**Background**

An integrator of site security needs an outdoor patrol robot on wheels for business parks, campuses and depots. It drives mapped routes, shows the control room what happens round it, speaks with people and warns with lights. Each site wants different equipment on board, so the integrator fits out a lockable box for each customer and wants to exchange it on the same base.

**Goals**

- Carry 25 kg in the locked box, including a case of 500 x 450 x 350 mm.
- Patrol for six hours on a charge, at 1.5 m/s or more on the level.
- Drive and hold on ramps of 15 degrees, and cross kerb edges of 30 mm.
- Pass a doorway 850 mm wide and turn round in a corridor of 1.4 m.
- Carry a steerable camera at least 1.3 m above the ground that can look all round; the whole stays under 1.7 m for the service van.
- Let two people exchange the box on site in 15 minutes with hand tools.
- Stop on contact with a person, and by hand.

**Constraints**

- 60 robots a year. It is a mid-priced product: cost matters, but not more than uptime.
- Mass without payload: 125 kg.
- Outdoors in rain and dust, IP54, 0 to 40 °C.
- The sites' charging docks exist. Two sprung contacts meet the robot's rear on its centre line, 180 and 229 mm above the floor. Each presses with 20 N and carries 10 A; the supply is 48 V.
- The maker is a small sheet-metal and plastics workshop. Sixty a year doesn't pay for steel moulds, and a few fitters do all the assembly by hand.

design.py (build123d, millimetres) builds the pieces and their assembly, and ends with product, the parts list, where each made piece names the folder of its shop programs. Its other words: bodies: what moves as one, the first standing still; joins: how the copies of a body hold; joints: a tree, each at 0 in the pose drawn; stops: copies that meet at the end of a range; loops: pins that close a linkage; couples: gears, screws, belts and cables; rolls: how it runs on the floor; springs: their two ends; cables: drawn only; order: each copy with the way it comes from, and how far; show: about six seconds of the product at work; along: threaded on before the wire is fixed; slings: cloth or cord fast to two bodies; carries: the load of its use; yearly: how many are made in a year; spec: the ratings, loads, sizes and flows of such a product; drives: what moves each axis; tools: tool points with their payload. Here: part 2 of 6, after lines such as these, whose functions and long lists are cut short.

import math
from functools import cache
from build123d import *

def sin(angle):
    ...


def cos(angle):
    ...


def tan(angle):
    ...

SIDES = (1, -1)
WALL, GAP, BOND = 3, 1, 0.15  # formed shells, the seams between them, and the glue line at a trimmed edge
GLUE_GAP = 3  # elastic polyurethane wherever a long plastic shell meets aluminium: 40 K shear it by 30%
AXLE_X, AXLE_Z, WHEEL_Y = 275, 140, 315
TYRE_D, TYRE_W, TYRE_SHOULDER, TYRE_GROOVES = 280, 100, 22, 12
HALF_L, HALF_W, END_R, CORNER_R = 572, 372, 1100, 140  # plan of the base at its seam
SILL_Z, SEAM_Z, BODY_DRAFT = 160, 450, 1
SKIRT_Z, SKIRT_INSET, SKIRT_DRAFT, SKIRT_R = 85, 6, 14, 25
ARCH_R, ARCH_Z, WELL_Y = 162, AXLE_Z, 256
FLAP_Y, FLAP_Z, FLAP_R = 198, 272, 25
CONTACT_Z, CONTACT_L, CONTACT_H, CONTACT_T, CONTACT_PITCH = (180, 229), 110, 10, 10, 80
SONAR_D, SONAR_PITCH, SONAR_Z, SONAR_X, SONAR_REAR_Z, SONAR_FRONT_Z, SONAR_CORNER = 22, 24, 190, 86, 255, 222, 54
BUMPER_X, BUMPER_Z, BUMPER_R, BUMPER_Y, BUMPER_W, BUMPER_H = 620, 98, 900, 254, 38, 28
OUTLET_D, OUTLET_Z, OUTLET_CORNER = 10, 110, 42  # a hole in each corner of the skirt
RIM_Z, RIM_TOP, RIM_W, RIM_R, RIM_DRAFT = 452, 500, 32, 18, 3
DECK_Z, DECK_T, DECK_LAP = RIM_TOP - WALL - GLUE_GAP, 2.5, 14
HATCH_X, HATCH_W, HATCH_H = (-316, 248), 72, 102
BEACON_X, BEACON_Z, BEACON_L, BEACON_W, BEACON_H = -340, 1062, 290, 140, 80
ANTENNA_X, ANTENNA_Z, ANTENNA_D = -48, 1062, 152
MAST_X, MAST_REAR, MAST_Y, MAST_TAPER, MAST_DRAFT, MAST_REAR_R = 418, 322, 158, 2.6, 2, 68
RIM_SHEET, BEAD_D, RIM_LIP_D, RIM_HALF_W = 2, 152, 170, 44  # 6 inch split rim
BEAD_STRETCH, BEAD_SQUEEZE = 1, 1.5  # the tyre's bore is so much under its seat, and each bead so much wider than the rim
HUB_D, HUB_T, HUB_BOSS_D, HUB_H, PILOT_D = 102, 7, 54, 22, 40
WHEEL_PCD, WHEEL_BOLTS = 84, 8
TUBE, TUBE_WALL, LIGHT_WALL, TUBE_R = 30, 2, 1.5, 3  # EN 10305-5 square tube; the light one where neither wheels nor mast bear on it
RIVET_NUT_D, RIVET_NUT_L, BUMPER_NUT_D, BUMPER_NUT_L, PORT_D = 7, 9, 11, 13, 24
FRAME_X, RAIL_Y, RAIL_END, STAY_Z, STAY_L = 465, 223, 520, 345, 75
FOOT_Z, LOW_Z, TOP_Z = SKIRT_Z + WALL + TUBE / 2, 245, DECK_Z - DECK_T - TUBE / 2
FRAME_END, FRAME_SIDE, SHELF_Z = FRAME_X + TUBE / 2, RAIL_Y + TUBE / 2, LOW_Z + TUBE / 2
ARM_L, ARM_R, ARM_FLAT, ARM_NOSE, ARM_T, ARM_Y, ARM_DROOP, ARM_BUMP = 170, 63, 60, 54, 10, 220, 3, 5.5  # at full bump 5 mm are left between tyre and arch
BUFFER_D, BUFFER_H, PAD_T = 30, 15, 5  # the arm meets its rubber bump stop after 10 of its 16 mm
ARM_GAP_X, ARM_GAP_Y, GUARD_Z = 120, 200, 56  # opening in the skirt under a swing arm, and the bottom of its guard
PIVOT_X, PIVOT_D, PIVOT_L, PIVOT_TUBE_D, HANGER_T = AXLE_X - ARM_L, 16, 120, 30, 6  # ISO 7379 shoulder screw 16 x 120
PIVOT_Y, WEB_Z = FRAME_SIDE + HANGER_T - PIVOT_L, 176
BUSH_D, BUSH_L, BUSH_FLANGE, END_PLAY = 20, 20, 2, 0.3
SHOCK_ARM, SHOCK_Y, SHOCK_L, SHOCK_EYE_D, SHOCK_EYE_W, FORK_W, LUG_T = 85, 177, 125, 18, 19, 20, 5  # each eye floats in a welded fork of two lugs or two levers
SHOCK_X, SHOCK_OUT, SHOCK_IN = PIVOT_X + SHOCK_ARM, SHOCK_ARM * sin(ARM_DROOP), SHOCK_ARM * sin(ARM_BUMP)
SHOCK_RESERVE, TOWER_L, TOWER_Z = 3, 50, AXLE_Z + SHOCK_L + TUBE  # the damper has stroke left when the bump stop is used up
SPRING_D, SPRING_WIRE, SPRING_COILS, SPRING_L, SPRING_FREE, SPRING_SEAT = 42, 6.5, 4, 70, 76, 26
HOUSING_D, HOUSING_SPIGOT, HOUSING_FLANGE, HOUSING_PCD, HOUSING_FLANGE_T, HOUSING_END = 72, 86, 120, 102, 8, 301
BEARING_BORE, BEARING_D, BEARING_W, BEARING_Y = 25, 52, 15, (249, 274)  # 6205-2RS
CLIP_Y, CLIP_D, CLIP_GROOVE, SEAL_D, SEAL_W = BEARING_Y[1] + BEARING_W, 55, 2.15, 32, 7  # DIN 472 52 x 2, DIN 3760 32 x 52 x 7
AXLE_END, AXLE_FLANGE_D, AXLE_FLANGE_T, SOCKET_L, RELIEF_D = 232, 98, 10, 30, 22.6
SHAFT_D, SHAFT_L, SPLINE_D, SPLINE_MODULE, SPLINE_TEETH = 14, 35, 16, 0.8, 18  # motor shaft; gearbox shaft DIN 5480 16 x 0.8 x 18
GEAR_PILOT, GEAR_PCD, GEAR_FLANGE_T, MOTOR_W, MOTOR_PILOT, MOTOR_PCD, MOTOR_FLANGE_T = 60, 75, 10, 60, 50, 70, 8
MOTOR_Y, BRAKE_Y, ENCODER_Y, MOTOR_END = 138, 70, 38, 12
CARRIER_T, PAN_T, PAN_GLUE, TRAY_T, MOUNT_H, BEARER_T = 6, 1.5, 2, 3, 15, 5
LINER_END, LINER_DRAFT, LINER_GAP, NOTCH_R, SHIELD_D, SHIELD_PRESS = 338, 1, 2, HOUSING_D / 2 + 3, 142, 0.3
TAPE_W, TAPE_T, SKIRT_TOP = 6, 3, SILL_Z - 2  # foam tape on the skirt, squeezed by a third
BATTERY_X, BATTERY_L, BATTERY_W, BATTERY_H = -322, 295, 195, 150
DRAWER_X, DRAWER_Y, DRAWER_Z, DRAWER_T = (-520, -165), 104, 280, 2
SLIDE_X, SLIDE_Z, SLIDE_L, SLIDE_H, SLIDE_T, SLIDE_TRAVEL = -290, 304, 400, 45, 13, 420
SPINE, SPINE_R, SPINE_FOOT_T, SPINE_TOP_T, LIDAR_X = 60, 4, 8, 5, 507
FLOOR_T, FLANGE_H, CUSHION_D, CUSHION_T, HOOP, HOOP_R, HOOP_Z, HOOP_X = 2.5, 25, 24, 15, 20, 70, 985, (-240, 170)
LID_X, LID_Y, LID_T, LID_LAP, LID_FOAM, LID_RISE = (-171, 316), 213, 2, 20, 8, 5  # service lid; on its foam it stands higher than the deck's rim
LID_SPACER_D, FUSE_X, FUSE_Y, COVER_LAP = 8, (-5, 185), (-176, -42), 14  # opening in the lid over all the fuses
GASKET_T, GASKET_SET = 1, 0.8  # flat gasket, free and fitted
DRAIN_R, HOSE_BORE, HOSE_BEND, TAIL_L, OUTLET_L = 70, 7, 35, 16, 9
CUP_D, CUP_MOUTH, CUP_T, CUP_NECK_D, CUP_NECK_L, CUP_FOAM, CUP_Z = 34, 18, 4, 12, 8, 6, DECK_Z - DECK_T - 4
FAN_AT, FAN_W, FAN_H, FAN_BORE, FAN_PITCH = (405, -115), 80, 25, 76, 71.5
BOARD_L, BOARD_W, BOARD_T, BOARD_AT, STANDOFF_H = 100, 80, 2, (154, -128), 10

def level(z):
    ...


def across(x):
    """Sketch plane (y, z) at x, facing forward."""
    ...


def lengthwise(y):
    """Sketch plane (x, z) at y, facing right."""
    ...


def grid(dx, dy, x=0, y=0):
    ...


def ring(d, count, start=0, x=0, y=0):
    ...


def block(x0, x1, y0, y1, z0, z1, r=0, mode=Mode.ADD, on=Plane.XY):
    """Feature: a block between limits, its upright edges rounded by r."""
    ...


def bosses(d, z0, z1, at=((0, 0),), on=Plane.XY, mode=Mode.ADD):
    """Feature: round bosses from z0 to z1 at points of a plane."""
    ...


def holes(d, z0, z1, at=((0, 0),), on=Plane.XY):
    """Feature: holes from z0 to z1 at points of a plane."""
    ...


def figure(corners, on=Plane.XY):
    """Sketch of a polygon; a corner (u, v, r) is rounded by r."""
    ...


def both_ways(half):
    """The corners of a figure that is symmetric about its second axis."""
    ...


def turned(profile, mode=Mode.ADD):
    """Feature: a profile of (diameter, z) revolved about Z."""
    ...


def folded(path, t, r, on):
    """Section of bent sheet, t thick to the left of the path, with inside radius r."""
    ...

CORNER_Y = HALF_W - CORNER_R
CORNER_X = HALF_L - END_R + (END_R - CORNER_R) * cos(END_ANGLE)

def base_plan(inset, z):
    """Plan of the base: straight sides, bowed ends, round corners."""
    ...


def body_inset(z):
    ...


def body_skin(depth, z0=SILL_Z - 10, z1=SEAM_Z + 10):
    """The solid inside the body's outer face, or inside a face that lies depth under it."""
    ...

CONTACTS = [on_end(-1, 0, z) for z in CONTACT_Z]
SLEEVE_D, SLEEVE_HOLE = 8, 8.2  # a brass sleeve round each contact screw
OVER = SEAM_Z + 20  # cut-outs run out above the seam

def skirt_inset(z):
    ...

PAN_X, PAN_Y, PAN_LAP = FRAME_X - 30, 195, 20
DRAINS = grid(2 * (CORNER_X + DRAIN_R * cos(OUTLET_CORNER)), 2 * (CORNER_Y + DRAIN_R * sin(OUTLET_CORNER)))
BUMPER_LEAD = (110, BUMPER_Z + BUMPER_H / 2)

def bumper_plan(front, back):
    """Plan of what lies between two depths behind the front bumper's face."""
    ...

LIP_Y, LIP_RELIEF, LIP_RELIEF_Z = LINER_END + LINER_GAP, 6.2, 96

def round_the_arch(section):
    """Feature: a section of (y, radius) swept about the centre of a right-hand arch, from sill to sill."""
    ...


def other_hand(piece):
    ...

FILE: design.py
def make_arch_seal():
    """Bonded on the lip: its stem fills the joint, and its wing laps the liner by 16 mm and presses on it"""
    r, root, tip = ARCH_R + WALL, LIP_Y + 12, LINER_END - 16
    with BuildPart() as part:
        round_the_arch([(root, r + 2), (root, r), (LIP_Y, r), (LIP_Y, ARCH_R), (LINER_END - 0.2, ARCH_R), (LINER_END - 0.2, r - 0.4), (tip, r - 0.8), (tip, r + 1.2)])
    return part.part


LINER_SCREWS = grid(120, 0, 0, LOW_Z - ARCH_Z)


@cache
def liner_skin(depth, past=0):
    """The wheel well about the arch's centre, its back on z = 0."""
    h, r = LINER_END - WELL_Y, ARCH_R + WALL - depth
    with BuildPart() as skin:
        turned([(0, depth), (2 * (r - (h - depth) * tan(LINER_DRAFT)), depth, 10 - depth), (2 * (r + past * tan(LINER_DRAFT)), h + past), (0, h + past)])
    return skin.part


def liner_notch():
    return figure(both_ways([(NOTCH_R, -20), (NOTCH_R, NOTCH_R + ARM_L * sin(ARM_BUMP), NOTCH_R - 2)]))


def make_wheel_liner():
    with BuildPart() as part:
        add(liner_skin(0))
        add(liner_skin(WALL, 5), mode=Mode.SUBTRACT)
        split(bisect_by=lengthwise(SILL_Z - ARCH_Z), keep=Keep.BOTTOM)
        extrude(liner_notch(), amount=WALL, mode=Mode.SUBTRACT)
        holes(5.5, 0, WALL, LINER_SCREWS)
    return part.part


SKIRT_FLOOR, WELL_T, CHEEK_X, CHEEK_R = SKIRT_Z + WALL, 2, ARCH_R + 1, 10
GUARD_SIDE, GUARD_BACK = [(26, GUARD_Z + WELL_T), (ARM_GAP_X - GAP, SKIRT_Z)], ARM_GAP_Y - WELL_T
VALVE_HOLE, GUARD_VALVE, PAN_VALVES = 4, (0, 213), grid(780, 300)


def valve_holes(*valves):
    """For each drain valve a hole that holds its stem, and round it four that the water leaves by."""
    return [at for valve in valves for at in (valve, *ring(13, 4, 45, *valve))]


def make_drain_valve():  # its umbrella lies under the holes: it lets water out and no spray in
    return round_piece([(0, -2), (6, -2), (22, -0.6), (22, 0), (VALVE_HOLE, 0), (VALVE_HOLE, 1.5), (5.2, 2.5), (3, 5), (0, 5)])


def make_arm_guard():  # closes the skirt under a swing arm
    path = both_ways([(ARM_GAP_X + 20, SKIRT_Z), *GUARD_SIDE[::-1]])
    with BuildPart() as part:
        extrude(folded(path, WELL_T, WELL_T, lengthwise(WELL_Y)), amount=WELL_Y - GUARD_BACK)
        holes(VALVE_HOLE, GUARD_Z, GUARD_Z + WELL_T, valve_holes(GUARD_VALVE))
    return part.part


def make_guard_back():
    with BuildPart() as part:
        extrude(figure(both_ways([(GUARD_SIDE[0][0], GUARD_Z), (ARM_GAP_X, SKIRT_Z - 2 * WELL_T), (ARM_GAP_X, SKIRT_Z)]), lengthwise(GUARD_BACK)), amount=WELL_T)
    return part.part


def cheek_outline(x):
    """The skirt's inside across the robot at x, less a glue line."""
    def y(z):
        r = CORNER_R - skirt_inset(z) - WALL / cos(SKIRT_DRAFT)
        return CORNER_Y + math.sqrt(r ** 2 - max(x - CORNER_X, 0) ** 2) - GAP / 2
    return [(WELL_Y, GUARD_Z), (WELL_Y + WELL_T, GUARD_Z), (WELL_Y + WELL_T, SKIRT_FLOOR), (y(SKIRT_FLOOR), SKIRT_FLOOR, SKIRT_R - WALL), (y(SKIRT_TOP), SKIRT_TOP), (WELL_Y, SKIRT_TOP)]


def make_well_foot():  # carries the liner's walls on down to skirt and arm guard; the body's corner lies toward +x
    x, tongue = CHEEK_X, ARM_GAP_X - BOND
    front = [(GUARD_SIDE[0][0], GUARD_Z), (tongue, SKIRT_Z - WELL_T), (tongue, SKIRT_FLOOR), (x + 5, SKIRT_FLOOR), (x + 5, SKIRT_TOP)]
    notch = [(NOTCH_R, AXLE_Z - ARM_L * sin(ARM_DROOP) - NOTCH_R, NOTCH_R - 2), (NOTCH_R, SILL_Z)]
    with BuildPart() as room:
        for way in SIDES:
            extrude(figure(cheek_outline(AXLE_X + way * x), Plane.YZ), amount=x + 5, dir=(way, 0, 0))
    with BuildPart() as part:
        extrude(folded([(-x, HALF_W), (-x, WELL_Y), (x, WELL_Y), (x, HALF_W)], WELL_T, CHEEK_R - WELL_T, Plane.XY), amount=SKIRT_TOP)
        for half, mode in ((front, Mode.INTERSECT), (notch, Mode.SUBTRACT)):
            extrude(figure(both_ways(half), lengthwise(HALF_W)), amount=HALF_W, mode=mode)
        add(room.part, mode=Mode.INTERSECT)
    return part.part


def make_mirrored_well_foot():
    return other_hand(make_well_foot())


def skirt_seal(x0, x1, y0):
    """Foam tape along the top of skirt and well feet, from axle to axle; body, arch lips and liners rest on it"""
    with BuildPart() as part:
        for inset, mode in ((0, Mode.ADD), (TAPE_W, Mode.SUBTRACT)):
            x, y = ARCH_R - 2 + inset, WELL_Y + TAPE_W - inset
            with BuildPart(mode=mode):
                extrude(base_plan(SKIRT_INSET + inset, SKIRT_TOP), amount=TAPE_T)
                for axle, side in grid(2 * AXLE_X, 2):
                    block(axle - x, axle + x, side * y, side * (HALF_W + 15), SKIRT_TOP, SKIRT_TOP + TAPE_T, CHEEK_R - TAPE_W + inset, Mode.SUBTRACT)
        block(x0, x1, y0, HALF_W, 0, OVER, mode=Mode.INTERSECT)
    return part.part


def make_lead_seal():
    return round_piece([(4, 1.5), (14, 1.5), (14, 0), (OUTLET_D + 1.2, 0), (OUTLET_D + 1.2, -WALL), (12.4, -WALL), (9, -2 * WALL), (4, -2 * WALL)])


def make_axle_shield():  # rides on the bearing housing and wipes on liner and well foot, whose notch it laps by 6 mm at either end of the travel
    return disc(SHIELD_D, WALL, (HOUSING_D + 0.1, [(0, 0)]))


def sleeve(d, bore, z0, z1, c=0.3):
    """Profile of a plain sleeve with broken edges."""
    return [(bore, z0), (d - 2 * c, z0), (d, z0 + c), (d, z1 - c), (d - 2 * c, z1), (bore, z1)]


def round_piece(profile):
    with BuildPart() as part:
        turned(profile)
    return part.part


CONTACT_SCREWS = grid(CONTACT_PITCH, 0)


def make_contact():
    with BuildPart() as part:
        block(-CONTACT_L / 2, CONTACT_L / 2, -CONTACT_H / 2, CONTACT_H / 2, 0, CONTACT_T, 3)
        tapped(4, 6.3, CONTACT_SCREWS, Plane.XY, 7.5)
    return part.part


CONTACT_BACK, SLEEVE_L, LUG_REACH, LUG_BARREL = 9, 18, 12, 12
DOCK_T, DOCK_Y, DOCK_Z, DOCK_STAY_L, DOCK_SCREWS, DOCK_BUSH_D = 4, 95, 166, 66, grid(0, 150, -531), 12


def make_contact_insulator():
    with BuildPart() as part:
        block(-CONTACT_L / 2, CONTACT_L / 2, -9, 9, -CONTACT_BACK, 0, 3)
        add(CONTACTS[0].location.inverse() * body_skin(WALL), mode=Mode.INTERSECT)
        holes(SLEEVE_HOLE, -CONTACT_BACK, 0, CONTACT_SCREWS)
    return part.part


def make_dock_plate():
    """Backs both insulators and leads the dock's push through two stays into the frame"""
    back = [(CONTACT_BACK / cos(BODY_DRAFT) + body_inset(z) - HALF_L, z) for z in (SHELF_Z + DOCK_T, DOCK_Z)]
    with BuildPart() as part:
        extrude(folded([(DOCK_SCREWS[0][0] + 9, SHELF_Z + DOCK_T), *back], DOCK_T, 5, lengthwise(DOCK_Y)), amount=2 * DOCK_Y)
        block(-30, 30, SONAR_REAR_Z - 15, FLAP_Z + 10, -HALF_L, -FRAME_END, 5, Mode.SUBTRACT, Plane.YZ)  # room for the sonar
        holes(6.6, SHELF_Z, SHELF_Z + DOCK_T, DOCK_SCREWS)
        for plane in CONTACTS:
            holes(DOCK_BUSH_D + 0.3, -SLEEVE_L, 0, CONTACT_SCREWS, plane)
    return part.part


def make_contact_bush():  # insulates sleeve and lug from the dock plate
    face, back = CONTACT_BACK - SLEEVE_L, CONTACT_BACK + DOCK_T - SLEEVE_L
    return round_piece([(SLEEVE_HOLE, face), (DOCK_BUSH_D, face), (DOCK_BUSH_D, back), (16, back), (16, 0), (SLEEVE_HOLE, 0)])


def make_contact_lug():  # the screw clamps it on the sleeve and the sleeve on the contact, metal to metal
    with BuildPart() as part:
        bosses(12, 0, 1)
        block(0, LUG_REACH, -3, 3, 0, 1)
        bosses(6.4, 0, LUG_BARREL, [(LUG_REACH, 0)])
        holes(4.3, 0, 1)
    return part.part


CARRIER_Y, CARRIER_ARM_W, CARRIER_BOW_W, BUMPER_RAIL_T, STUB_L, STUB_SCREW_X = 150, 70, 20, 3, 35, 501
STUB_X = FRAME_END + STUB_L / 2
FOOT_SCREWS, STUB_SCREWS = (grid(2 * x, 2 * CARRIER_Y) for x in (FRAME_X, STUB_SCREW_X))
BUMPER_SCREWS, PAN_SCREWS = FOOT_SCREWS + STUB_SCREWS, grid(2 * FRAME_X, 160)
BUMPER_SPACER_D, BELLY_SPACER_D = 20, 12
SPACER_HOLES = [(BUMPER_SPACER_D + GAP, BUMPER_SCREWS), (BELLY_SPACER_D + GAP, PAN_SCREWS)]  # steel spacers pass the skirt, so that no screw is tightened on plastic


def make_bumper_carrier():
    half, root = CARRIER_ARM_W / 2, BUMPER_X - BUMPER_W - CARRIER_BOW_W - 5
    with BuildPart() as part:
        extrude(bumper_plan(BUMPER_W, BUMPER_W + CARRIER_BOW_W), amount=CARRIER_T)
        fillet(part.edges().filter_by(Axis.Z).group_by(Axis.X)[0], 8)
        for side in SIDES:
            edge = [(root, half), (STUB_SCREW_X - 5, half, 20), (FRAME_X - TUBE / 2, 12, 8)]
            extrude(figure([(c[0], side * CARRIER_Y + s * c[1], *c[2:]) for s in SIDES for c in edge[::s]]), amount=CARRIER_T)
        holes(9, 0, CARRIER_T, [at for at in BUMPER_SCREWS if at[0] > 0])
    return part.part


def make_bumper_rail():
    """Backs the safety edge; z outward from its face, y up from the carrier."""
    r, top = BUMPER_R - BUMPER_W, BUMPER_Z + BUMPER_H - SKIRT_Z
    axis = Axis((0, 0, -r), (0, 1, 0))
    half, lead = (math.degrees(math.asin(y / r)) for y in (BUMPER_Y, BUMPER_LEAD[0]))
    with BuildPart() as part:
        section = figure([(0, 0), (top, 0), (top, -BUMPER_RAIL_T), (0, -BUMPER_RAIL_T)], Plane.YZ)
        revolve(section.rotate(axis, -half), axis, 2 * half)
        holes(10, -10, 2, on=Plane((r * sin(lead), BUMPER_LEAD[1] - SKIRT_Z, r * (cos(lead) - 1)), z_dir=(sin(lead), 0, cos(lead))))
    return part.part


BELLY_Z = SKIRT_Z - PAN_GLUE - PAN_T


def pan_outline(inset=0):
    half = [(PAN_X - inset, inset - PAN_Y, 15 - inset), (PAN_X - inset, inset - 110, 5 + inset), (FRAME_END + 5 - inset, inset - 110, 15 - inset)]
    return figure(both_ways([*half, *[(x, -y, r) for x, y, r in reversed(half)]]))


def make_belly_pan():
    with BuildPart() as part:
        extrude(pan_outline(), amount=PAN_T)
        holes(5.5, 0, PAN_T, PAN_SCREWS)
        holes(VALVE_HOLE, 0, PAN_T, valve_holes(*PAN_VALVES))
    return part.part


def make_pan_bead():
    with BuildPart() as part:
        for inset, mode in ((0, Mode.ADD), (12, Mode.SUBTRACT)):
            extrude(pan_outline(inset), amount=PAN_GLUE, mode=mode)
    return part.part


HOSE_TOP, TAIL_BORE, STEM_D, STEM_L, BARB_D = CUP_Z - CUP_T - CUP_NECK_L, 5, HOSE_BORE + 0.4, 10, HOSE_BORE + 1.2


def hose_tail(z):
    """Profile of a barbed tail that runs down from z; the clip sits behind the barb."""
    return [(STEM_D, z), (STEM_D, z - STEM_L), (BARB_D, z - STEM_L), (HOSE_BORE - 0.4, z - TAIL_L), (TAIL_BORE, z - TAIL_L)]


def cup_profile():
    return [(CUP_MOUTH, 0), (CUP_D, 0), (CUP_D, -CUP_T), (CUP_NECK_D, -CUP_T), (CUP_NECK_D, HOSE_TOP - CUP_Z), *hose_tail(HOSE_TOP - CUP_Z), (TAIL_BORE, -CUP_T)]


def make_deck_drain():  # a cup on the frame, so that its hose is clipped on in the open; the deck comes down on its foam ring
    return round_piece(cup_profile())


def make_drain_outlet():
    return round_piece([(OUTLET_D, 1), (13, 1), (14, 0), (OUTLET_D, 0), (OUTLET_D, -OUTLET_L), *hose_tail(-OUTLET_L), (TAIL_BORE, -1.5)])


def make_drain_hose():
    """About its corner's centre, x outward: down from the cup to the outlet in the skirt"""
    wall = CORNER_R - skirt_inset(OUTLET_Z)
    slope = [(x, OUTLET_Z + (wall - x) * tan(SKIRT_DRAFT)) for x in (DRAIN_R, wall - OUTLET_L * cos(SKIRT_DRAFT))]
    with BuildPart() as part:
        with BuildLine(Plane.XZ) as path:
            FilletPolyline((DRAIN_R, HOSE_TOP), *slope, radius=HOSE_BEND)
        with BuildSketch(Plane((DRAIN_R, 0, HOSE_TOP))):
            Circle(OUTLET_D / 2)
            Circle(HOSE_BORE / 2, mode=Mode.SUBTRACT)
        sweep(path=path.wire())
    return part.part


# ---------------------------------------------------------------- frame
PITCH = {3: 0.5, 4: 0.7, 5: 0.8, 6: 1, 8: 1.25, 12: 1.75}


def tapped(d, depth, at, on, drilled=None):
    """Feature: blind tapped holes that run from a plane along its z."""
    holes(d, 0, depth, at, on)
    holes(round(d - PITCH[d], 1), 0, drilled or depth + 3 * PITCH[d], at, on)


def tube(length, size=TUBE, r=TUBE_R, wall=TUBE_WALL):
    """Feature: square tube along X, about its middle."""
    block(-size / 2, size / 2, -size / 2, size / 2, -length / 2, length / 2, r, on=Plane.YZ)
    inner = size / 2 - wall
    block(-inner, inner, -inner, inner, -length / 2, length / 2, r - wall, Mode.SUBTRACT, Plane.YZ)


def member(length, top=(), below=(), bumper=(), wall=TUBE_WALL):
    """A frame tube with holes for rivet nuts in its top and its bottom, and a vent below."""
    with BuildPart() as part:
        tube(length, wall=wall)
        holes(4.5, -TUBE / 2, 0)
        for side, along in zip(SIDES, (top, below)):
            if along:
                holes(RIVET_NUT_D, 0, side * TUBE / 2, [(x, 0) for x in along])
        if bumper:
            holes(BUMPER_NUT_D, -TUBE / 2, 0, [(x, 0) for x in bumper])
    return part.part


DECK_SCREW_X, END_SCREW_X, POWER_SCREW_Y, MOUNT_X, MOUNT_Y = (-430, -200, 60, 330), RAIL_END - 15, 150, (130, 270), 185
ANCHOR_SCREW_Y, STAY_SCREW_Y, GUIDE_SCREW_Y = (254, 278), 300, DRAWER_Y - 4
STAY_Y, CROSS_TUBE_L = FRAME_SIDE + STAY_L / 2, 2 * RAIL_Y - TUBE
MAST_BAY = FRAME_X - MAST_X
MAST_BOLTS, LOOM_D = grid(36, 104), 44
LOOM_SEAL_D, LOOM_SEAL_T = 60, 3
DECK_SOCKET = (-400, 306)  # just inside the left door


def make_top_rail():
    return member(2 * FRAME_END, top=DECK_SCREW_X, wall=LIGHT_WALL)


def low_rail(side):
    with BuildPart() as part:
        add(member(2 * RAIL_END, top=(-END_SCREW_X, END_SCREW_X), bumper=(-AXLE_X, AXLE_X)))
        holes(RIVET_NUT_D, 0, -side * TUBE / 2, [(end * AXLE_X + x, 0) for end in SIDES for x, _ in LINER_SCREWS], Plane.XZ)
    return part.part


def make_left_rail():
    return low_rail(1)


def make_right_rail():
    return low_rail(-1)


def make_cross_tube():
    return member(CROSS_TUBE_L)


def make_tie_tube():
    return member(CROSS_TUBE_L, wall=LIGHT_WALL)


def make_tray_tube():
    return member(CROSS_TUBE_L, top=(-POWER_SCREW_Y, POWER_SCREW_Y))


def make_plug_tube():
    return member(CROSS_TUBE_L, top=[side * y for y in (GUIDE_SCREW_Y, POWER_SCREW_Y) for side in SIDES])


def make_battery_tube():
    return member(CROSS_TUBE_L, top=(-GUIDE_SCREW_Y, GUIDE_SCREW_Y))


DOCK_STAY_X = -FRAME_END - DOCK_STAY_L / 2


def make_dock_stay():
    return member(DOCK_STAY_L, top=[DOCK_SCREWS[0][0] - DOCK_STAY_X], wall=LIGHT_WALL)


def make_shock_tower():  # on the post, straight over the strut
    with BuildPart() as part:
        tube(TOWER_L)
    return part.part


def make_foot_tube():
    return member(2 * FRAME_SIDE, below=[y for _, y in PAN_SCREWS[:2]], bumper=(-CARRIER_Y, CARRIER_Y))


def make_bumper_stub():
    with BuildPart() as part:
        tube(STUB_L)
        holes(BUMPER_NUT_D, -TUBE / 2, 0, [(STUB_SCREW_X - STUB_X, 0)])
    return part.part


def make_post():
    return member(TOP_Z - LOW_Z - TUBE)


def make_leg():
    return member(LOW_Z - FOOT_Z - TUBE)


def make_outrigger():
    return member(STAY_L, top=[y - STAY_Y for y in (*ANCHOR_SCREW_Y, STAY_SCREW_Y)], wall=LIGHT_WALL)


def link(r0, r1, length, t):
    """Feature: a flat link from a round end at the origin to another at x = length."""
    s = (r0 - r1) / length
    c = math.sqrt(1 - s * s)
    with BuildSketch() as outline:
        with BuildLine():
            near = ThreePointArc((r0 * s, r0 * c), (-r0, 0), (r0 * s, -r0 * c))
            far = ThreePointArc((length + r1 * s, -r1 * c), (length + r1, 0), (length + r1 * s, r1 * c))
            Line(near @ 1, far @ 0)
            Line(far @ 1, near @ 0)
        make_face()
    extrude(outline.sketch, amount=t, dir=(0, 0, 1))


def hanger(top, hole):
    """top: the corners (x, height) of one half of its upper end."""
    with BuildPart() as part:
        extrude(figure(both_ways([(20, -20, 16), *[(x, z - AXLE_Z) for x, z in top]])), amount=HANGER_T)
        holes(hole, 0, HANGER_T)
    return part.part


def make_outer_hanger():
    return hanger([(30, LOW_Z + 5)], PIVOT_D + 0.3)


def make_inner_hanger():  # a saddle, welded to three sides of its tube
    notch = TUBE / 2 + 0.2
    return hanger([(26, LOW_Z + 8), (notch, LOW_Z + 8), (notch, LOW_Z - TUBE / 2)], 12.5)


def make_hanger_web():  # joins both hangers and their tube into one channel, against the side force of a skid turn
    return plate(PIVOT_Y, FRAME_SIDE, (LOW_Z - TUBE / 2 - WEB_Z) / 2, TUBE_WALL, 0)


def make_shock_lug():
    half = TUBE / 2 - TUBE_R
    with BuildPart() as part:
        extrude(figure(both_ways([(half, -half, 10), (half, TUBE / 2)])), amount=LUG_T)
        holes(8.3, 0, LUG_T)
    return part.part


def plate(x0, x1, y, t, r, *patterns):
    """A flat plate with patterns of holes, each (diameter, points)."""
    with BuildPart() as part:
        block(x0, x1, -y, y, 0, t, r)
        for d, at in patterns:
            holes(d, 0, t, at)
    return part.part


def make_tray_bearer():
    return plate(MOUNT_X[0] - 10, MOUNT_X[1] + 10, 10, BEARER_T, 4, (5, [(x, 0) for x in MOUNT_X]))


def make_drain_tab():
    return plate(FRAME_SIDE - DRAINS[0][1], CUP_D / 2, CUP_D / 2, TUBE_WALL, 2, (CUP_NECK_D + 0.3, [(0, 0)]))


def make_mast_seat():
    return plate(TUBE / 2 - MAST_BAY, MAST_BAY - TUBE / 2, 70, SPINE_FOOT_T, 0, (8, MAST_BOLTS), (LOOM_D, [(0, 0)]))


SCANNER_X = 505
SCANNER_SCREWS = grid(0, 40, SCANNER_X)
PANEL_Y, PANEL_Z = -170, 310


def make_scanner_plate():
    return plate(FRAME_X - 8, SCANNER_X + 25, 30, TRAY_T, 4, (3.4, SCANNER_SCREWS))


def make_switch_panel():
    with BuildPart() as part:
        block(-RAIL_Y - 6, PANEL_Y + 36, LOW_Z - 6, PANEL_Z + 30, 0, TRAY_T, 4)
        block(-FRAME_SIDE, TUBE / 2 + 5 - RAIL_Y, 0, SHELF_Z + 6, 0, TRAY_T, 4, Mode.SUBTRACT)
        holes(22.5, 0, TRAY_T, [(PANEL_Y, PANEL_Z)])  # IEC 60947-5-1 panel hole
    return part.part


BODY_SCREWS, END_SCREWS = grid(2 * SHOCK_X, 2 * STAY_SCREW_Y), grid(2 * END_SCREW_X, 2 * RAIL_Y)
DECK_SCREWS = [(x, side * RAIL_Y) for x in DECK_SCREW_X for side in SIDES]
ANCHOR_SCREWS = [(x, side * y) for x in HATCH_X for side in SIDES for y in ANCHOR_SCREW_Y]
LID_MIDDLE, LID_PITCH = sum(LID_X) / 2, (LID_X[1] - LID_X[0] - LID_LAP, 2 * LID_Y - LID_LAP)
LID_SCREWS = [at for i, j in ((1, 1), (3, 1), (1, 3)) for at in grid(LID_PITCH[0] / i, LID_PITCH[1] / j, LID_MIDDLE)]
FLOOR_OPENING = COVER_LAP + 3  # the box floor's opening passes the fuse cover

COVER_SCREWS, FLOOR_SCREWS = ([(x, y) for x in (FUSE_X[0] - out, sum(FUSE_X) / 2, FUSE_X[1] + out) for y in (FUSE_Y[0] - out, FUSE_Y[1] + out)]
                              for out in (COVER_LAP / 2, FLOOR_OPENING + COVER_LAP / 2))


def service_opening(t):
    """Feature: the opening through which a straight driver reaches every screw of both trays and their units."""
    block(LID_X[0] + LID_LAP, LID_X[1] - LID_LAP, LID_LAP - LID_Y, LID_Y - LID_LAP, 0, t, 15, Mode.SUBTRACT)


def over_fuses(grow, z0, z1, mode=Mode.ADD):
    """Feature: the opening over the fuses, and so much more."""
    block(FUSE_X[0] - grow, FUSE_X[1] + grow, FUSE_Y[0] - grow, FUSE_Y[1] + grow, z0, z1, 6, mode)


def make_deck_lid():
    with BuildPart() as part:
        add(plate(*LID_X, LID_Y, LID_T, 10, (4.5, LID_SCREWS), (5.4, COVER_SCREWS)))
        over_fuses(0, 0, LID_T, Mode.SUBTRACT)
    return part.part


def cover(grow, t, screws):
    with BuildPart() as part:
        over_fuses(grow + COVER_LAP, 0, t)
        holes(4.5, 0, t, screws)
    return part.part


def make_fuse_cover():
    return cover(0, LID_T, COVER_SCREWS)


def make_cover_gasket():
    with BuildPart() as part:
        add(cover(0, GASKET_T, COVER_SCREWS))
        over_fuses(0, 0, GASKET_T, Mode.SUBTRACT)
    return part.part


def make_floor_cover():  # inside the locked box, over the fuse cover
    return cover(FLOOR_OPENING, LID_T, FLOOR_SCREWS)


def make_lid_gasket():
    with BuildPart() as part:
        add(plate(*LID_X, LID_Y, LID_FOAM, 10, (LID_SPACER_D - 0.3, LID_SCREWS)))
        service_opening(LID_FOAM)
    return part.part


def make_rim_seal():  # 3 mm foam in the 2 mm seam between body and deck rim
    with BuildPart() as part:
        for inset, mode in ((0.2, Mode.ADD), (WALL, Mode.SUBTRACT)):
            extrude(base_plan(inset, (SEAM_Z + RIM_Z) / 2), amount=1.5, both=True, mode=mode)
    return part.part


def clinch_nut():
    return round_piece([(4, -0.9), (5.4, -0.9), (5.4, 0), (7.9, 0), (7.9, 2), (4, 2)])


def make_deck():
    with BuildPart() as part:
        extrude(base_plan(RIM_W - DECK_LAP, 0), amount=DECK_T)
        service_opening(DECK_T)
        holes(5.4, 0, DECK_T, LID_SCREWS)
        holes(OUTLET_D, 0, DECK_T, DRAINS)
        holes(5.5, 0, DECK_T, DECK_SCREWS + ANCHOR_SCREWS)
        holes(9, 0, DECK_T, [(MAST_X + x, y) for x, y in MAST_BOLTS])
        holes(LOOM_SEAL_D, 0, DECK_T, [(MAST_X, 0)])
        holes(20.5, 0, DECK_T, [DECK_SOCKET])
    return part.part


def wall_bracket(screw, wall, z, width):
    """An angle, screwed on the frame at y = screw and bonded inside the wall whose seam lies at y = wall."""
    with BuildPart() as part:
        path = [(screw - 12, z), *[(wall - WALL - body_inset(h), h) for h in (z, z + 60)]]
        extrude(folded(path, TRAY_T, 4, across(-width / 2)), amount=width)
        holes(6.6, z, z + TRAY_T, [(0, screw)])
    return part.part


def make_body_bracket():
    return wall_bracket(STAY_SCREW_Y, HALF_W, STAY_Z + TUBE / 2, 50)


END_REACH = END_SCREW_X + END_R - HALF_L  # from the centre of the end's bow


def make_end_bracket():  # about its screw, square to the bowed end
    return wall_bracket(0, END_R - BOND - math.hypot(END_REACH, RAIL_Y), SHELF_Z, 36)


# ---------------------------------------------------------------- wheel drive: z runs outward along the axle from the robot's middle
WHEEL_HOLES, HOUSING_BOLTS = ring(WHEEL_PCD, WHEEL_BOLTS), ring(HOUSING_PCD, 4, 45)
GEAR_SCREWS, MOTOR_SCREWS = ring(GEAR_PCD, 4), ring(MOTOR_PCD, 4, 45)
FLANGE_Y, AXLE_FACE = ARM_Y + ARM_T + HOUSING_FLANGE_T, WHEEL_Y - RIM_SHEET
PIVOT_ENDS = (PIVOT_Y + END_PLAY + BUSH_FLANGE, FRAME_SIDE - END_PLAY - BUSH_FLANGE)
LUG_Y = (SHOCK_Y - FORK_W / 2 - LUG_T, SHOCK_Y + FORK_W / 2)
SPLINE_BORE = SPLINE_D - 2 * SPLINE_MODULE
HUB_CLAMP = Plane((11.5, 5, MOTOR_Y + 14), (1, 0, 0), (0, 1, 0))


def make_swing_arm():
    with BuildPart() as part:
        link(PIVOT_TUBE_D, ARM_R, ARM_L, ARM_T)
        block(-ARM_L, ARM_L + ARM_NOSE, -ARM_FLAT, ARM_FLAT, 0, ARM_T, mode=Mode.INTERSECT)
        holes(PIVOT_TUBE_D + 0.2, 0, ARM_T)
        holes(HOUSING_SPIGOT + 0.3, 0, ARM_T, [(ARM_L, 0)])
        holes(8, 0, ARM_T, [(ARM_L + x, y) for x, y in HOUSING_BOLTS])
    return part.part


def make_stop_pad():  # on the arm, straight over the axle
    return plate(-18, 18, BUFFER_D / 2, PAD_T, 4)


def make_bump_stop():
    return round_piece([(0, -BUFFER_H), (BUFFER_D - 2, -BUFFER_H, 3), (BUFFER_D, 0), (8, 0), (8, BUMPER_NUT_L), (0, BUMPER_NUT_L)])


def make_shock_lever():
    with BuildPart() as part:
        link(22, 13, SHOCK_ARM, LUG_T)
        holes(PIVOT_TUBE_D + 0.2, 0, LUG_T)
        holes(8.3, 0, LUG_T, [(SHOCK_ARM, 0)])
    return part.part


def make_pivot_tube():
    with BuildPart() as part:
        bosses(PIVOT_TUBE_D, *PIVOT_ENDS)
        holes(BUSH_D, *PIVOT_ENDS)
        chamfer(part.edges().filter_by(GeomType.CIRCLE), 0.5)
    return part.part


def housing_profile():
    face, end, seat = ARM_Y + ARM_T, HOUSING_END, BEARING_Y[0]
    return [(HOUSING_SPIGOT - 2, ARM_Y), (HOUSING_SPIGOT, ARM_Y + 1), (HOUSING_SPIGOT, face), (HOUSING_FLANGE - 2, face), (HOUSING_FLANGE - 2, FLANGE_Y),
            (HOUSING_D + 6, FLANGE_Y), (HOUSING_D, FLANGE_Y + 3), (HOUSING_D, end - 1), (HOUSING_D - 2, end),
            (BEARING_D + 1.5, end), (BEARING_D, end - 1), (BEARING_D, seat), (BEARING_D - 6, seat), (BEARING_D - 6, seat - 4),
            (GEAR_PILOT, seat - 4), (GEAR_PILOT, ARM_Y + 0.5), (GEAR_PILOT + 1, ARM_Y)]


def make_bearing_housing():
    with BuildPart() as part:
        turned(housing_profile())
        holes(CLIP_D, CLIP_Y, CLIP_Y + CLIP_GROOVE)  # DIN 472 groove
        holes(9, ARM_Y + ARM_T, FLANGE_Y, HOUSING_BOLTS)
        tapped(5, 12, GEAR_SCREWS, level(ARM_Y))
    return part.part


def spline_outline(tip, play=0):
    """Corners of the spline's teeth up to a diameter; the flanks are drawn straight"""
    def corner(k, d, side):
        half = math.degrees((math.pi * SPLINE_MODULE / 2 - play - (d - SPLINE_D + 1.1 * SPLINE_MODULE) * tan(30)) / d)
        return ring(d, SPLINE_TEETH, side * half)[k]
    root = SPLINE_D - 2.2 * SPLINE_MODULE
    return [corner(k, d, side) for k in range(SPLINE_TEETH) for d, side in ((root, -1), (tip, -1), (tip, 1), (root, 1))]


def axle_profile():
    back, top, floor = AXLE_FACE - AXLE_FLANGE_T, AXLE_FACE + 8, AXLE_END + SOCKET_L
    return [(SPLINE_BORE + 1, AXLE_END), (BEARING_BORE - 2, AXLE_END), (BEARING_BORE, AXLE_END + 1), (BEARING_BORE, CLIP_Y),
            (SEAL_D - 1.5, CLIP_Y), (SEAL_D, CLIP_Y + 2), (SEAL_D, back), (AXLE_FLANGE_D, back), (AXLE_FLANGE_D, AXLE_FACE - 1),
            (AXLE_FLANGE_D - 2, AXLE_FACE), (PILOT_D, AXLE_FACE), (PILOT_D, top - 1), (PILOT_D - 2, top),
            (20, top), (20, floor), (SPLINE_BORE, floor), (SPLINE_BORE, AXLE_END + 0.5)]


def make_axle():
    seat = BEARING_Y[0]
    with BuildPart() as part:
        turned(axle_profile())
        turned(sleeve(SEAL_D, RELIEF_D, seat - 2, seat + 1), Mode.SUBTRACT)  # relief of the M25 x 1.5 thread
        extrude(figure(spline_outline(SPLINE_D), level(AXLE_END)), amount=SOCKET_L, mode=Mode.SUBTRACT)
        holes(6, AXLE_FACE - AXLE_FLANGE_T, AXLE_FACE, WHEEL_HOLES)
    return part.part


INNER_SPACER = sleeve(31, BEARING_BORE + 0.2, BEARING_Y[0] + BEARING_W, BEARING_Y[1])
OUTER_SPACER = sleeve(BEARING_D - 0.2, BEARING_D - 6, BEARING_Y[0] + BEARING_W, BEARING_Y[1])


def make_inner_spacer():
    return round_piece(INNER_SPACER)


def make_outer_spacer():
    return round_piece(OUTER_SPACER)


def rim_section():
    steps = [(PILOT_D / 2 + 0.15, 0), (55, 0), (58, 13), (65, 14), (67, 26), (BEAD_D / 2, 27), (BEAD_D / 2, RIM_HALF_W - RIM_SHEET), (RIM_LIP_D / 2, RIM_HALF_W - RIM_SHEET)]
    return folded(steps, RIM_SHEET, 2, Plane.XZ)


def make_rim_half():
    with BuildPart() as part:
        revolve(rim_section(), Axis.Z)
        holes(6.6, 0, RIM_SHEET, WHEEL_HOLES)
    return part.part


def hub_profile():
    return [(0, 6), (PILOT_D + 0.2, 6), (PILOT_D + 0.2, 0.5), (PILOT_D + 1.2, 0), (HUB_D, 0), (HUB_D, HUB_T - 1), (HUB_D - 2, HUB_T),
            (HUB_BOSS_D, HUB_T), (HUB_BOSS_D, HUB_H - 1), (HUB_BOSS_D - 2, HUB_H), (0, HUB_H)]


def make_hub_cap():
    with BuildPart() as part:
        turned(hub_profile())
        holes(6.6, 0, HUB_T, WHEEL_HOLES)
        holes(3.5, HUB_H - 5, HUB_H, ring(HUB_BOSS_D - 10, WHEEL_BOLTS, 180 / WHEEL_BOLTS))
    return part.part


def make_tyre():
    seat, half = RIM_HALF_W - RIM_SHEET + BEAD_SQUEEZE, TYRE_W / 2
    with BuildPart() as part:
        wall = [(BEAD_D - BEAD_STRETCH, seat, 2.5), (RIM_LIP_D + 2, seat), (RIM_LIP_D + 26, half, 20), (TYRE_D, half, TYRE_SHOULDER)]
        turned([*wall, *[(c[0], -c[1], *c[2:]) for c in reversed(wall)]])
        for z in (-14, 14):
            turned([(TYRE_D - 7, z - 2), (TYRE_D + 2, z - 2), (TYRE_D + 2, z + 2), (TYRE_D - 7, z + 2)], Mode.SUBTRACT)
        r = TYRE_D / 2
        for side in SIDES:
            groove = figure([(r + 2, side * 19), (r - 4, side * 19), (r - 6, side * 38), (r - 20, side * (half - 2)), (r - 20, side * (half + 2)), (r + 2, side * (half + 2))], lengthwise(2))
            cutter = extrude(groove, amount=4, mode=Mode.PRIVATE)
            with PolarLocations(0, TYRE_GROOVES, side * 90 / TYRE_GROOVES):
                add(cutter, mode=Mode.SUBTRACT)
    return part.part


def make_gearbox():
    w = MOTOR_W / 2
    with BuildPart() as part:
        block(-35, 35, -35, 35, ARM_Y - GEAR_FLANGE_T, ARM_Y, 8, on=Plane.XY.rotated((0, 0, 45)))
        bosses(GEAR_PILOT - 0.04, MOTOR_Y, ARM_Y + 3)
        block(-w, w, -w, w, MOTOR_Y, MOTOR_Y + 25, 4)
        holes(MOTOR_PILOT, MOTOR_Y, ARM_Y - 8)
        holes(17.1, MOTOR_Y, ARM_Y + 3)
        holes(5.5, ARM_Y - GEAR_FLANGE_T, ARM_Y, GEAR_SCREWS)
        holes(5, MOTOR_Y, MOTOR_Y + 12, MOTOR_SCREWS)
        holes(8, 0, w, on=HUB_CLAMP)  # for the clamp screw's key
    return part.part


def make_gearbox_output():
    with BuildPart() as part:
        turned([(0, ARM_Y - 36), (44, ARM_Y - 36), (44, ARM_Y - 8.1), (17, ARM_Y - 8.1), (17, ARM_Y + 5), (0, ARM_Y + 5)])
        extrude(figure(spline_outline(SPLINE_D - 0.2 * SPLINE_MODULE, 0.04), level(ARM_Y)), amount=SHAFT_L)
    return part.part


def make_gearbox_input():  # clamp hub and sun pinion
    y = MOTOR_Y
    with BuildPart() as part:
        turned([(SHAFT_D, y + 6), (32, y + 6), (32, y + 24), (MOTOR_PILOT - 0.1, y + 24), (MOTOR_PILOT - 0.1, y + 33), (12, y + 33),
                (12, ARM_Y - 36.5), (0, ARM_Y - 36.5), (0, y + 30), (SHAFT_D, y + 30)])
        block(0, 20, -0.75, 0.75, y, y + 22, mode=Mode.SUBTRACT)
        for d, z0, z1 in ((7.5, 0, 20), (4.3, -5, 0), (4, -20, -5)):
            holes(d, z0, z1, on=HUB_CLAMP)
    return part.part


def motor_section(y0, y1, socket):
    """Feature: a length of the motor's square case, with channels for its screws and a socket."""
    w = MOTOR_W / 2
    block(-w, w, -w, w, y0, y1, 4)
    holes(18, y0, y1, ring(MOTOR_PCD + 7, 4, 45))
    block(1 - w, -w - 12, -socket / 2, socket / 2, (y0 + y1 - socket) / 2, (y0 + y1 + socket) / 2)


def make_motor_stator():
    w = MOTOR_W / 2
    with BuildPart() as part:
        motor_section(BRAKE_Y, MOTOR_Y - MOTOR_FLANGE_T, 22)
        block(-w, w, -w, w, MOTOR_Y - MOTOR_FLANGE_T, MOTOR_Y, 4)
        bosses(MOTOR_PILOT - 0.04, MOTOR_Y, MOTOR_Y + 3)
        holes(31, BRAKE_Y + 6, MOTOR_Y - 10)
        holes(SHAFT_D + 0.1, BRAKE_Y, MOTOR_Y + 3)
        holes(5.5, MOTOR_Y - MOTOR_FLANGE_T, MOTOR_Y, MOTOR_SCREWS)
    return part.part


def make_motor_rotor():
    return round_piece([(0, MOTOR_END + 10), (SHAFT_D, MOTOR_END + 10), (SHAFT_D, BRAKE_Y + 6.1), (30, BRAKE_Y + 6.1), (30, MOTOR_Y - 10.1),
                        (SHAFT_D, MOTOR_Y - 10.1), (SHAFT_D, MOTOR_Y + 27.5), (SHAFT_D - 1, MOTOR_Y + 28), (0, MOTOR_Y + 28)])


def make_motor_brake():
    with BuildPart() as part:
        motor_section(ENCODER_Y, BRAKE_Y, 14)
        holes(SHAFT_D + 0.1, ENCODER_Y, BRAKE_Y)
    return part.part


def make_motor_encoder():
    with BuildPart() as part:
        motor_section(MOTOR_END, ENCODER_Y, 16)
        holes(SHAFT_D + 0.1, MOTOR_END + 8, ENCODER_Y)
    return part.part


PISTON_Z, PISTON_H, ROD_D, ROD_COLLAR_D, ROD_COLLAR_Z = 66, 8, 10, 19, SPRING_SEAT - 4


def shock_eye(z):
    bosses(SHOCK_EYE_D, -SHOCK_EYE_W / 2, SHOCK_EYE_W / 2, [(0, z)], Plane.XZ)
    holes(8.1, -SHOCK_EYE_W, SHOCK_EYE_W, [(0, z)], Plane.XZ)


def make_damper():  # z from the lower eye
    seat = SPRING_SEAT + SPRING_L
    with BuildPart() as part:
        turned([(0, 46), (25, 46), (25, seat), (SPRING_D + 2, seat), (SPRING_D + 2, seat + 3), (14, seat + 3), (14, SHOCK_L - 6), (0, SHOCK_L - 6)])
        shock_eye(SHOCK_L)
        holes(20, PISTON_Z - SHOCK_OUT, PISTON_Z + PISTON_H + SHOCK_IN + SHOCK_RESERVE)
        holes(ROD_D + 0.1, 46, PISTON_Z)
    return part.part


def make_damper_rod():  # eye and collar pass through the spring
    with BuildPart() as part:
        turned([(0, 6), (14, 6), (14, ROD_COLLAR_Z - 6), (ROD_COLLAR_D, ROD_COLLAR_Z - 6), (ROD_COLLAR_D, ROD_COLLAR_Z), (ROD_D, ROD_COLLAR_Z),
                (ROD_D, PISTON_Z), (19.9, PISTON_Z), (19.9, PISTON_Z + PISTON_H), (0, PISTON_Z + PISTON_H)])
        shock_eye(0)
    return part.part


def make_spring_retainer():  # slid on from the side under the squeezed spring; the rod's collar then locks it
    bore, cup, low, spigot = ROD_D + 0.4, ROD_COLLAR_D + 0.2, ROD_COLLAR_Z - 2, SPRING_D - 2 * SPRING_WIRE - 0.6
    with BuildPart() as part:
        turned([(bore, ROD_COLLAR_Z), (cup, ROD_COLLAR_Z), (cup, low), (spigot, low), (SPRING_D + 2, SPRING_SEAT - 3), (SPRING_D + 2, SPRING_SEAT),
                (spigot, SPRING_SEAT), (spigot, SPRING_SEAT + 2), (bore, SPRING_SEAT + 2)])
        block(0, SPRING_D, -bore / 2, bore / 2, low, SPRING_SEAT + 2, mode=Mode.SUBTRACT)
    return part.part


def washer(d, bore, t):
    return round_piece([(bore, 0), (d, 0), (d, t), (bore, t)])


def make_spring():
    return washer(SPRING_D, SPRING_D - 2 * SPRING_WIRE, SPRING_L)


def make_pivot_bush():
    bore = PIVOT_D + 0.06
    return round_piece([(bore, -BUSH_FLANGE), (28, -BUSH_FLANGE), (28, 0), (BUSH_D + 0.04, 0), (BUSH_D + 0.04, BUSH_L - 1), (BUSH_D - 0.6, BUSH_L), (bore, BUSH_L)])


def make_circlip():
    with BuildPart() as part:
        add(washer(CLIP_D, 47, 2))
        block(0, 30, -5, 5, 0, 2, mode=Mode.SUBTRACT)
    return part.part


def make_locknut():
    with BuildPart() as part:
        turned([(BEARING_BORE, 0), (32, 0), (38, -2), (38, -9), (BEARING_BORE, -9)])
        with PolarLocations(19, 4):
            Box(4, 5, 20, mode=Mode.SUBTRACT)
    return part.part


# ---------------------------------------------------------------- battery and electronics
BATTERY_SCREWS = grid(240, 140, BATTERY_X)
GUIDE_X = -(FRAME_X + PIVOT_X) / 2
GUIDE_SCREWS = grid(FRAME_X - PIVOT_X, 2 * GUIDE_SCREW_Y, GUIDE_X)
GUIDE_Y, BATTERY_Z = DRAWER_Y + SLIDE_T, DRAWER_Z + DRAWER_T
GUIDE_HOLE_X, DRAWER_HOLE_X = [GUIDE_X + x for x in (-140, 0, 140)], [BATTERY_X + x for x in (-135, 0, 135)]
PLUG_X, PLUG_Z, PLUG_L, PLUG_W, PLUG_H, PLUG_IN = -PIVOT_X - TUBE / 2 - TRAY_T, 316, 36, 56, 22, 10
PLUG_SCREWS, POLE_D, POLE_L = grid(36, 0), 5, 8
POLES = {name: (10 * (k - 2), 0) for k, name in enumerate(("minus", "plus", "charge plus", "charge minus", "bus"))}


def make_battery_guide():
    """An angle about its own middle; turned round, it serves the right side."""
    y, half = GUIDE_Y + TRAY_T, (FRAME_X - PIVOT_X + TUBE) / 2
    with BuildPart() as part:
        extrude(folded([(GUIDE_SCREW_Y - 8, SHELF_Z), (y, SHELF_Z), (y, SLIDE_Z + 12)], TRAY_T, 4, across(-half)), amount=2 * half)
        holes(5.5, SHELF_Z, SHELF_Z + TRAY_T, grid(FRAME_X - PIVOT_X, 0, 0, GUIDE_SCREW_Y))
        holes(4.5, 0, TRAY_T, [(x - GUIDE_X, SLIDE_Z) for x in GUIDE_HOLE_X], lengthwise(y))
    return part.part


def make_battery_drawer():
    rear, front = DRAWER_X
    with BuildPart() as part:
        extrude(folded(both_ways([(-DRAWER_Y, SLIDE_Z + 10), (-DRAWER_Y, DRAWER_Z)]), DRAWER_T, 3, across(rear)), amount=front - rear)
        block(rear + 14, rear + 40, -45, 45, DRAWER_Z, BATTERY_Z, 12, Mode.SUBTRACT)  # grip
        holes(4.5, -DRAWER_Y, DRAWER_Y, [(x, SLIDE_Z) for x in DRAWER_HOLE_X], Plane.XZ)
        holes(6.6, DRAWER_Z, BATTERY_Z, BATTERY_SCREWS)
    return part.part


SLIDE_MEMBERS = [(24, 0, 5), (34, 1, 9), (SLIDE_H, 2, SLIDE_T)]  # height, and from where to where each lies out from the drawer's side
SLIDE_HOLES = [[(x - SLIDE_X, 0) for x in along] for along in (DRAWER_HOLE_X, (), GUIDE_HOLE_X)]


def slide_member(k):
    """Inner (0), middle (1) or outer (2) member of a slide; a lug in a groove stops each at half the travel. Balls, racks and latch are left out"""
    (height, z0, z1), end = SLIDE_MEMBERS[k], SLIDE_L / 2
    with BuildPart() as part:
        block(-end, end, -height / 2, height / 2, z0, z1)
        if k < 2:
            block(end - 14, end - 4, 6, 10, z1, z1 + 2)
        if k > 0:
            held, _, z = SLIDE_MEMBERS[k - 1]
            block(-end, end, -held / 2 - 0.1, held / 2 + 0.1, z0, z + 0.1, mode=Mode.SUBTRACT)
            block(end - 14 - SLIDE_TRAVEL / 2, end - 4, 5.8, 10.2, z, z + 2.2, mode=Mode.SUBTRACT)
        if SLIDE_HOLES[k]:
            holes(4, z0, z1, SLIDE_HOLES[k])
    return part.part


def make_battery():
    nose, z = PLUG_X - PLUG_L + PLUG_IN - BATTERY_X, PLUG_Z - BATTERY_Z
    with BuildPart() as part:
        block(-BATTERY_L / 2, BATTERY_L / 2, -BATTERY_W / 2, BATTERY_W / 2, 0, BATTERY_H, 8)
        fillet(part.edges().group_by(Axis.Z)[-1], 4)
        block(-55, 5, -65, 65, BATTERY_H, BATTERY_H + 7, 12)  # handle, folded down
        block(-45, -5, -55, 55, BATTERY_H, BATTERY_H + 7, 4, Mode.SUBTRACT)
        for wall, x, mode in ((4, BATTERY_L / 2, Mode.ADD), (0.3, nose - PLUG_IN, Mode.SUBTRACT)):  # socket for power, charge and CAN
            block(-PLUG_W / 2 - wall, PLUG_W / 2 + wall, z - PLUG_H / 2 - wall, z + PLUG_H / 2 + wall, x, nose, 4 + wall, mode, Plane.YZ)
        holes(POLE_D, nose - PLUG_IN - POLE_L - 1, nose, [(y, z) for y, _ in POLES.values()], Plane.YZ)
        holes(6, 0, 12, [(x - BATTERY_X, y) for x, y in BATTERY_SCREWS])
    return part.part


def make_battery_plug():
    """The closing drawer pushes the battery onto it, so no lead moves."""
    with BuildPart() as part:
        block(-PLUG_W / 2, PLUG_W / 2, -PLUG_H / 2, PLUG_H / 2, -PLUG_L, 0, 4)
        chamfer(part.edges().group_by(Axis.Z)[0], 2.5)
        holes(4, -9, 0, PLUG_SCREWS)
        holes(POLE_D, -PLUG_L, -11, list(POLES.values()))
    return part.part


def make_plug_pin():
    return round_piece([(0, -11), (POLE_D, -11), (POLE_D, -PLUG_L - POLE_L, 1.5), (0, -PLUG_L - POLE_L)])


def make_plug_bracket():
    with BuildPart() as part:
        block(-PLUG_W / 2, PLUG_W / 2, LOW_Z - 6 - PLUG_Z, PLUG_H / 2, 0, TRAY_T, 4)
        holes(4.5, 0, TRAY_T, PLUG_SCREWS)
    return part.part


# Flanged boxes: length, width, height, spacing of the screws on each flange, places on the tray.
POWER_UNITS = {"Motor driver": (150, 96, 40, 60, [(0, 150), (0, -150)]), "Contactor": (44, 44, 62, 0, [(-56, -68)]), "Inertial unit": (40, 40, 22, 0, [(-56, -24)]),
               "Brake module": (40, 56, 30, 0, [(-56, 26)])}
DATA_UNITS = {"Computer": (170, 150, 62, 110, [(198, 0)]), "Router": (74, 100, 32, 0, [(246, -128)]),
              "Satellite receiver": (60, 76, 24, 0, [(252, 128)]), "Network switch": (66, 104, 30, 0, [(160, 128)])}
BEARER_Z = TOWER_Z + TUBE / 2 + BEARER_T
UNIT_FLANGE_T, POWER_Z, DATA_Z, DIN_X, DIN_L = 3, SHELF_Z + TRAY_T, BEARER_Z + MOUNT_H + TRAY_T, 31, 200
DIN_SCREWS = grid(0, DIN_L - 20, DIN_X)
BOARD_HOLES = grid(BOARD_L - 10, BOARD_W - 10)
BOARD_PLUGS = {"supply": (-32, 32), "computer": (-17, 32), "relay": (-4, 32), "router": (7, 32), "hub": (18, 32), "screen": (31, 32), "gimbal": (39, 10), "link": (39, -10),
               "lidar": (39, 20), "scanner": (39, 0), "fan": (39, -20),
               "clusters": (-32, -32), "right lamp": (-20, -32), "left lamp": (-7, -32), "box": (9, -32), "sonars": (28, -32)}
BOARD = Plane((*BOARD_AT, DATA_Z - TRAY_T + STANDOFF_H), (0, 1, 0), (0, 0, 1))
BOARD_SCREWS = [tuple(BOARD.from_local_coords(at))[:2] for at in BOARD_HOLES]
FAN_HOLES = grid(FAN_PITCH, FAN_PITCH)
POWER_SCREWS, MOUNTS = grid(2 * PIVOT_X, 2 * POWER_SCREW_Y), [(x, side * MOUNT_Y) for x in MOUNT_X for side in SIDES]


def unit_screws(units):
    return [p for length, _, _, spacing, places in units.values() for at in places for p in grid(length + 14, spacing, *at)]


def flanged_unit(name, fins=0):
    length, width, height, spacing, _ = {**POWER_UNITS, **DATA_UNITS}[name]
    with BuildPart() as part:
        block(-length / 2 - 13, length / 2 + 13, -width / 2, width / 2, 0, UNIT_FLANGE_T, 3)
        block(-length / 2, length / 2, -width / 2, width / 2, 0, height - 6, 3)
        for end in SIDES:  # rows of keyed sockets
            block(end * (length / 2 - 3), end * (length / 2 - 17), 4 - width / 2, width / 2 - 4, 0, height)
        if fins:
            with Locations((0, 0, height - 6)), GridLocations(0, (width - 8) / (fins - 1), 1, fins):
                Box(length - 44, 3, 12)
        holes(4.5, 0, UNIT_FLANGE_T, grid(length + 14, spacing))
    return part.part


def make_power_tray():
    end = PIVOT_X + 10
    with BuildPart() as part:
        add(plate(-end, end, 198, TRAY_T, 6, (5.5, POWER_SCREWS), (5.4, unit_screws(POWER_UNITS) + DIN_SCREWS)))
        for side in SIDES:  # room for the battery's guides
            block(-end - 10, TUBE / 2 + GAP - PIVOT_X, side * (GUIDE_SCREW_Y - 10), side * (GUIDE_Y + 5), 0, TRAY_T, 3, Mode.SUBTRACT)
    return part.part


def make_computer_tray():  # beside the computer its rear edge leaves the power tray's screws free
    half = [(99, 70, 4), (112, 70, 4), (112, MOUNT_Y + 7, 6), (298, MOUNT_Y + 7, 6)]
    with BuildPart() as part:
        extrude(figure([*half, *[(x, -y, r) for x, y, r in reversed(half)]]), amount=TRAY_T)
        for d, at in ((5.5, MOUNTS), (5.4, unit_screws(DATA_UNITS)), (4.2, BOARD_SCREWS), (120, DATA_UNITS["Computer"][-1])):
            holes(d, 0, TRAY_T, at)
    return part.part


def make_fan_plate():
    """On the front foot tube: the fan draws the warm air down and blows it along the belly pan."""
    half = FAN_W / 2 + 3
    return plate(-half, FRAME_X - 5 - FAN_AT[0], half, TRAY_T, 4, (FAN_BORE, [(0, 0)]), (4, FAN_HOLES))


def make_fan():  # its blades are left out
    with BuildPart() as part:
        add(plate(-FAN_W / 2, FAN_W / 2, FAN_W / 2, FAN_H, 4, (FAN_BORE, [(0, 0)]), (4.5, FAN_HOLES)))
        bosses(32, 2, FAN_H)
        with Locations((0, 0, FAN_H - 1.5)), PolarLocations(0, 2, 0, 180):
            Box(FAN_W - 1, 4, 3)
    return part.part


def make_rubber_mount():
    return round_piece([(0, -8), (5, -8), (5, 0), (20, 0), (20, MOUNT_H), (5, MOUNT_H), (5, MOUNT_H - 9), (0, MOUNT_H - 9)])


def make_din_rail():  # IEC 60715 top hat 35 x 7.5
    with BuildPart() as part:
        extrude(figure(both_ways([(13.5, 0), (13.5, 6.5), (17.5, 6.5), (17.5, 7.5), (12.5, 7.5), (12.5, 1)]), lengthwise(DIN_L / 2)), amount=DIN_L)
        holes(4.5, 0, 1, [(0, y) for _, y in DIN_SCREWS])
    return part.part


DIN_UNITS = {"Main fuse": (80, 54, 70, -72), "Safety relay": (100, 45, 112, -21.5), "Minus block": (66, 27, 60, 15.5), "Backup supply": (90, 28, 100, 44),
             "Converter": (124, 40, 116, 79)}  # length, width, height, y


def din_unit(name):
    length, width, height, _ = DIN_UNITS[name]
    with BuildPart() as part:
        half = [(17.5, 7.5), (17.5, 6.5), (16.9, 6.5), (18, 3), (length / 2, 3), (length / 2, height - 18), (length / 2 - 18, height - 18), (length / 2 - 18, height)]
        extrude(figure(both_ways(half), lengthwise(width / 2)), amount=width)
    return part.part


def make_lamp_board():
    return plate(-BOARD_L / 2, BOARD_L / 2, BOARD_W / 2, BOARD_T, 0, (3.2, BOARD_HOLES))


# ---------------------------------------------------------------- equipment box
ROOF_HOLES = [(BEACON_X, 26), (ANTENNA_X - 22, 26)]
BEACON_STUDS, BEACON_STUD_L = grid(0, 150), 15
AERIAL_HOLE, STUD_HOLE = 18, 25  # they pass a TNC plug and the head of the antenna's screw
ROOF_PATTERNS = [(14, ROOF_HOLES[:1]), (18, [(BEACON_X, y) for _, y in BEACON_STUDS]), (AERIAL_HOLE, ROOF_HOLES[1:]), (STUD_HOLE, [(ANTENNA_X, 0)])]
FLOOR_Z, FLOOR_DEPTH = DECK_Z + CUSHION_T + FLOOR_T, WALL + GLUE_GAP
UNDER_FLOOR, BOX_MIDDLE, FLANGE_HALF, BAY_FLANGE_HALF = FLOOR_Z - FLOOR_T, sum(HOOP_X) / 2, 187, 140
CUSHIONS = [*[(x, side * (LID_Y + GAP + CUSHION_D / 2)) for x in (-380, *HOOP_X, BOX_MIDDLE, 290) for side in SIDES], (-SHOCK_X, 0), (-FRAME_X, 0)]  # over the frame's tubes
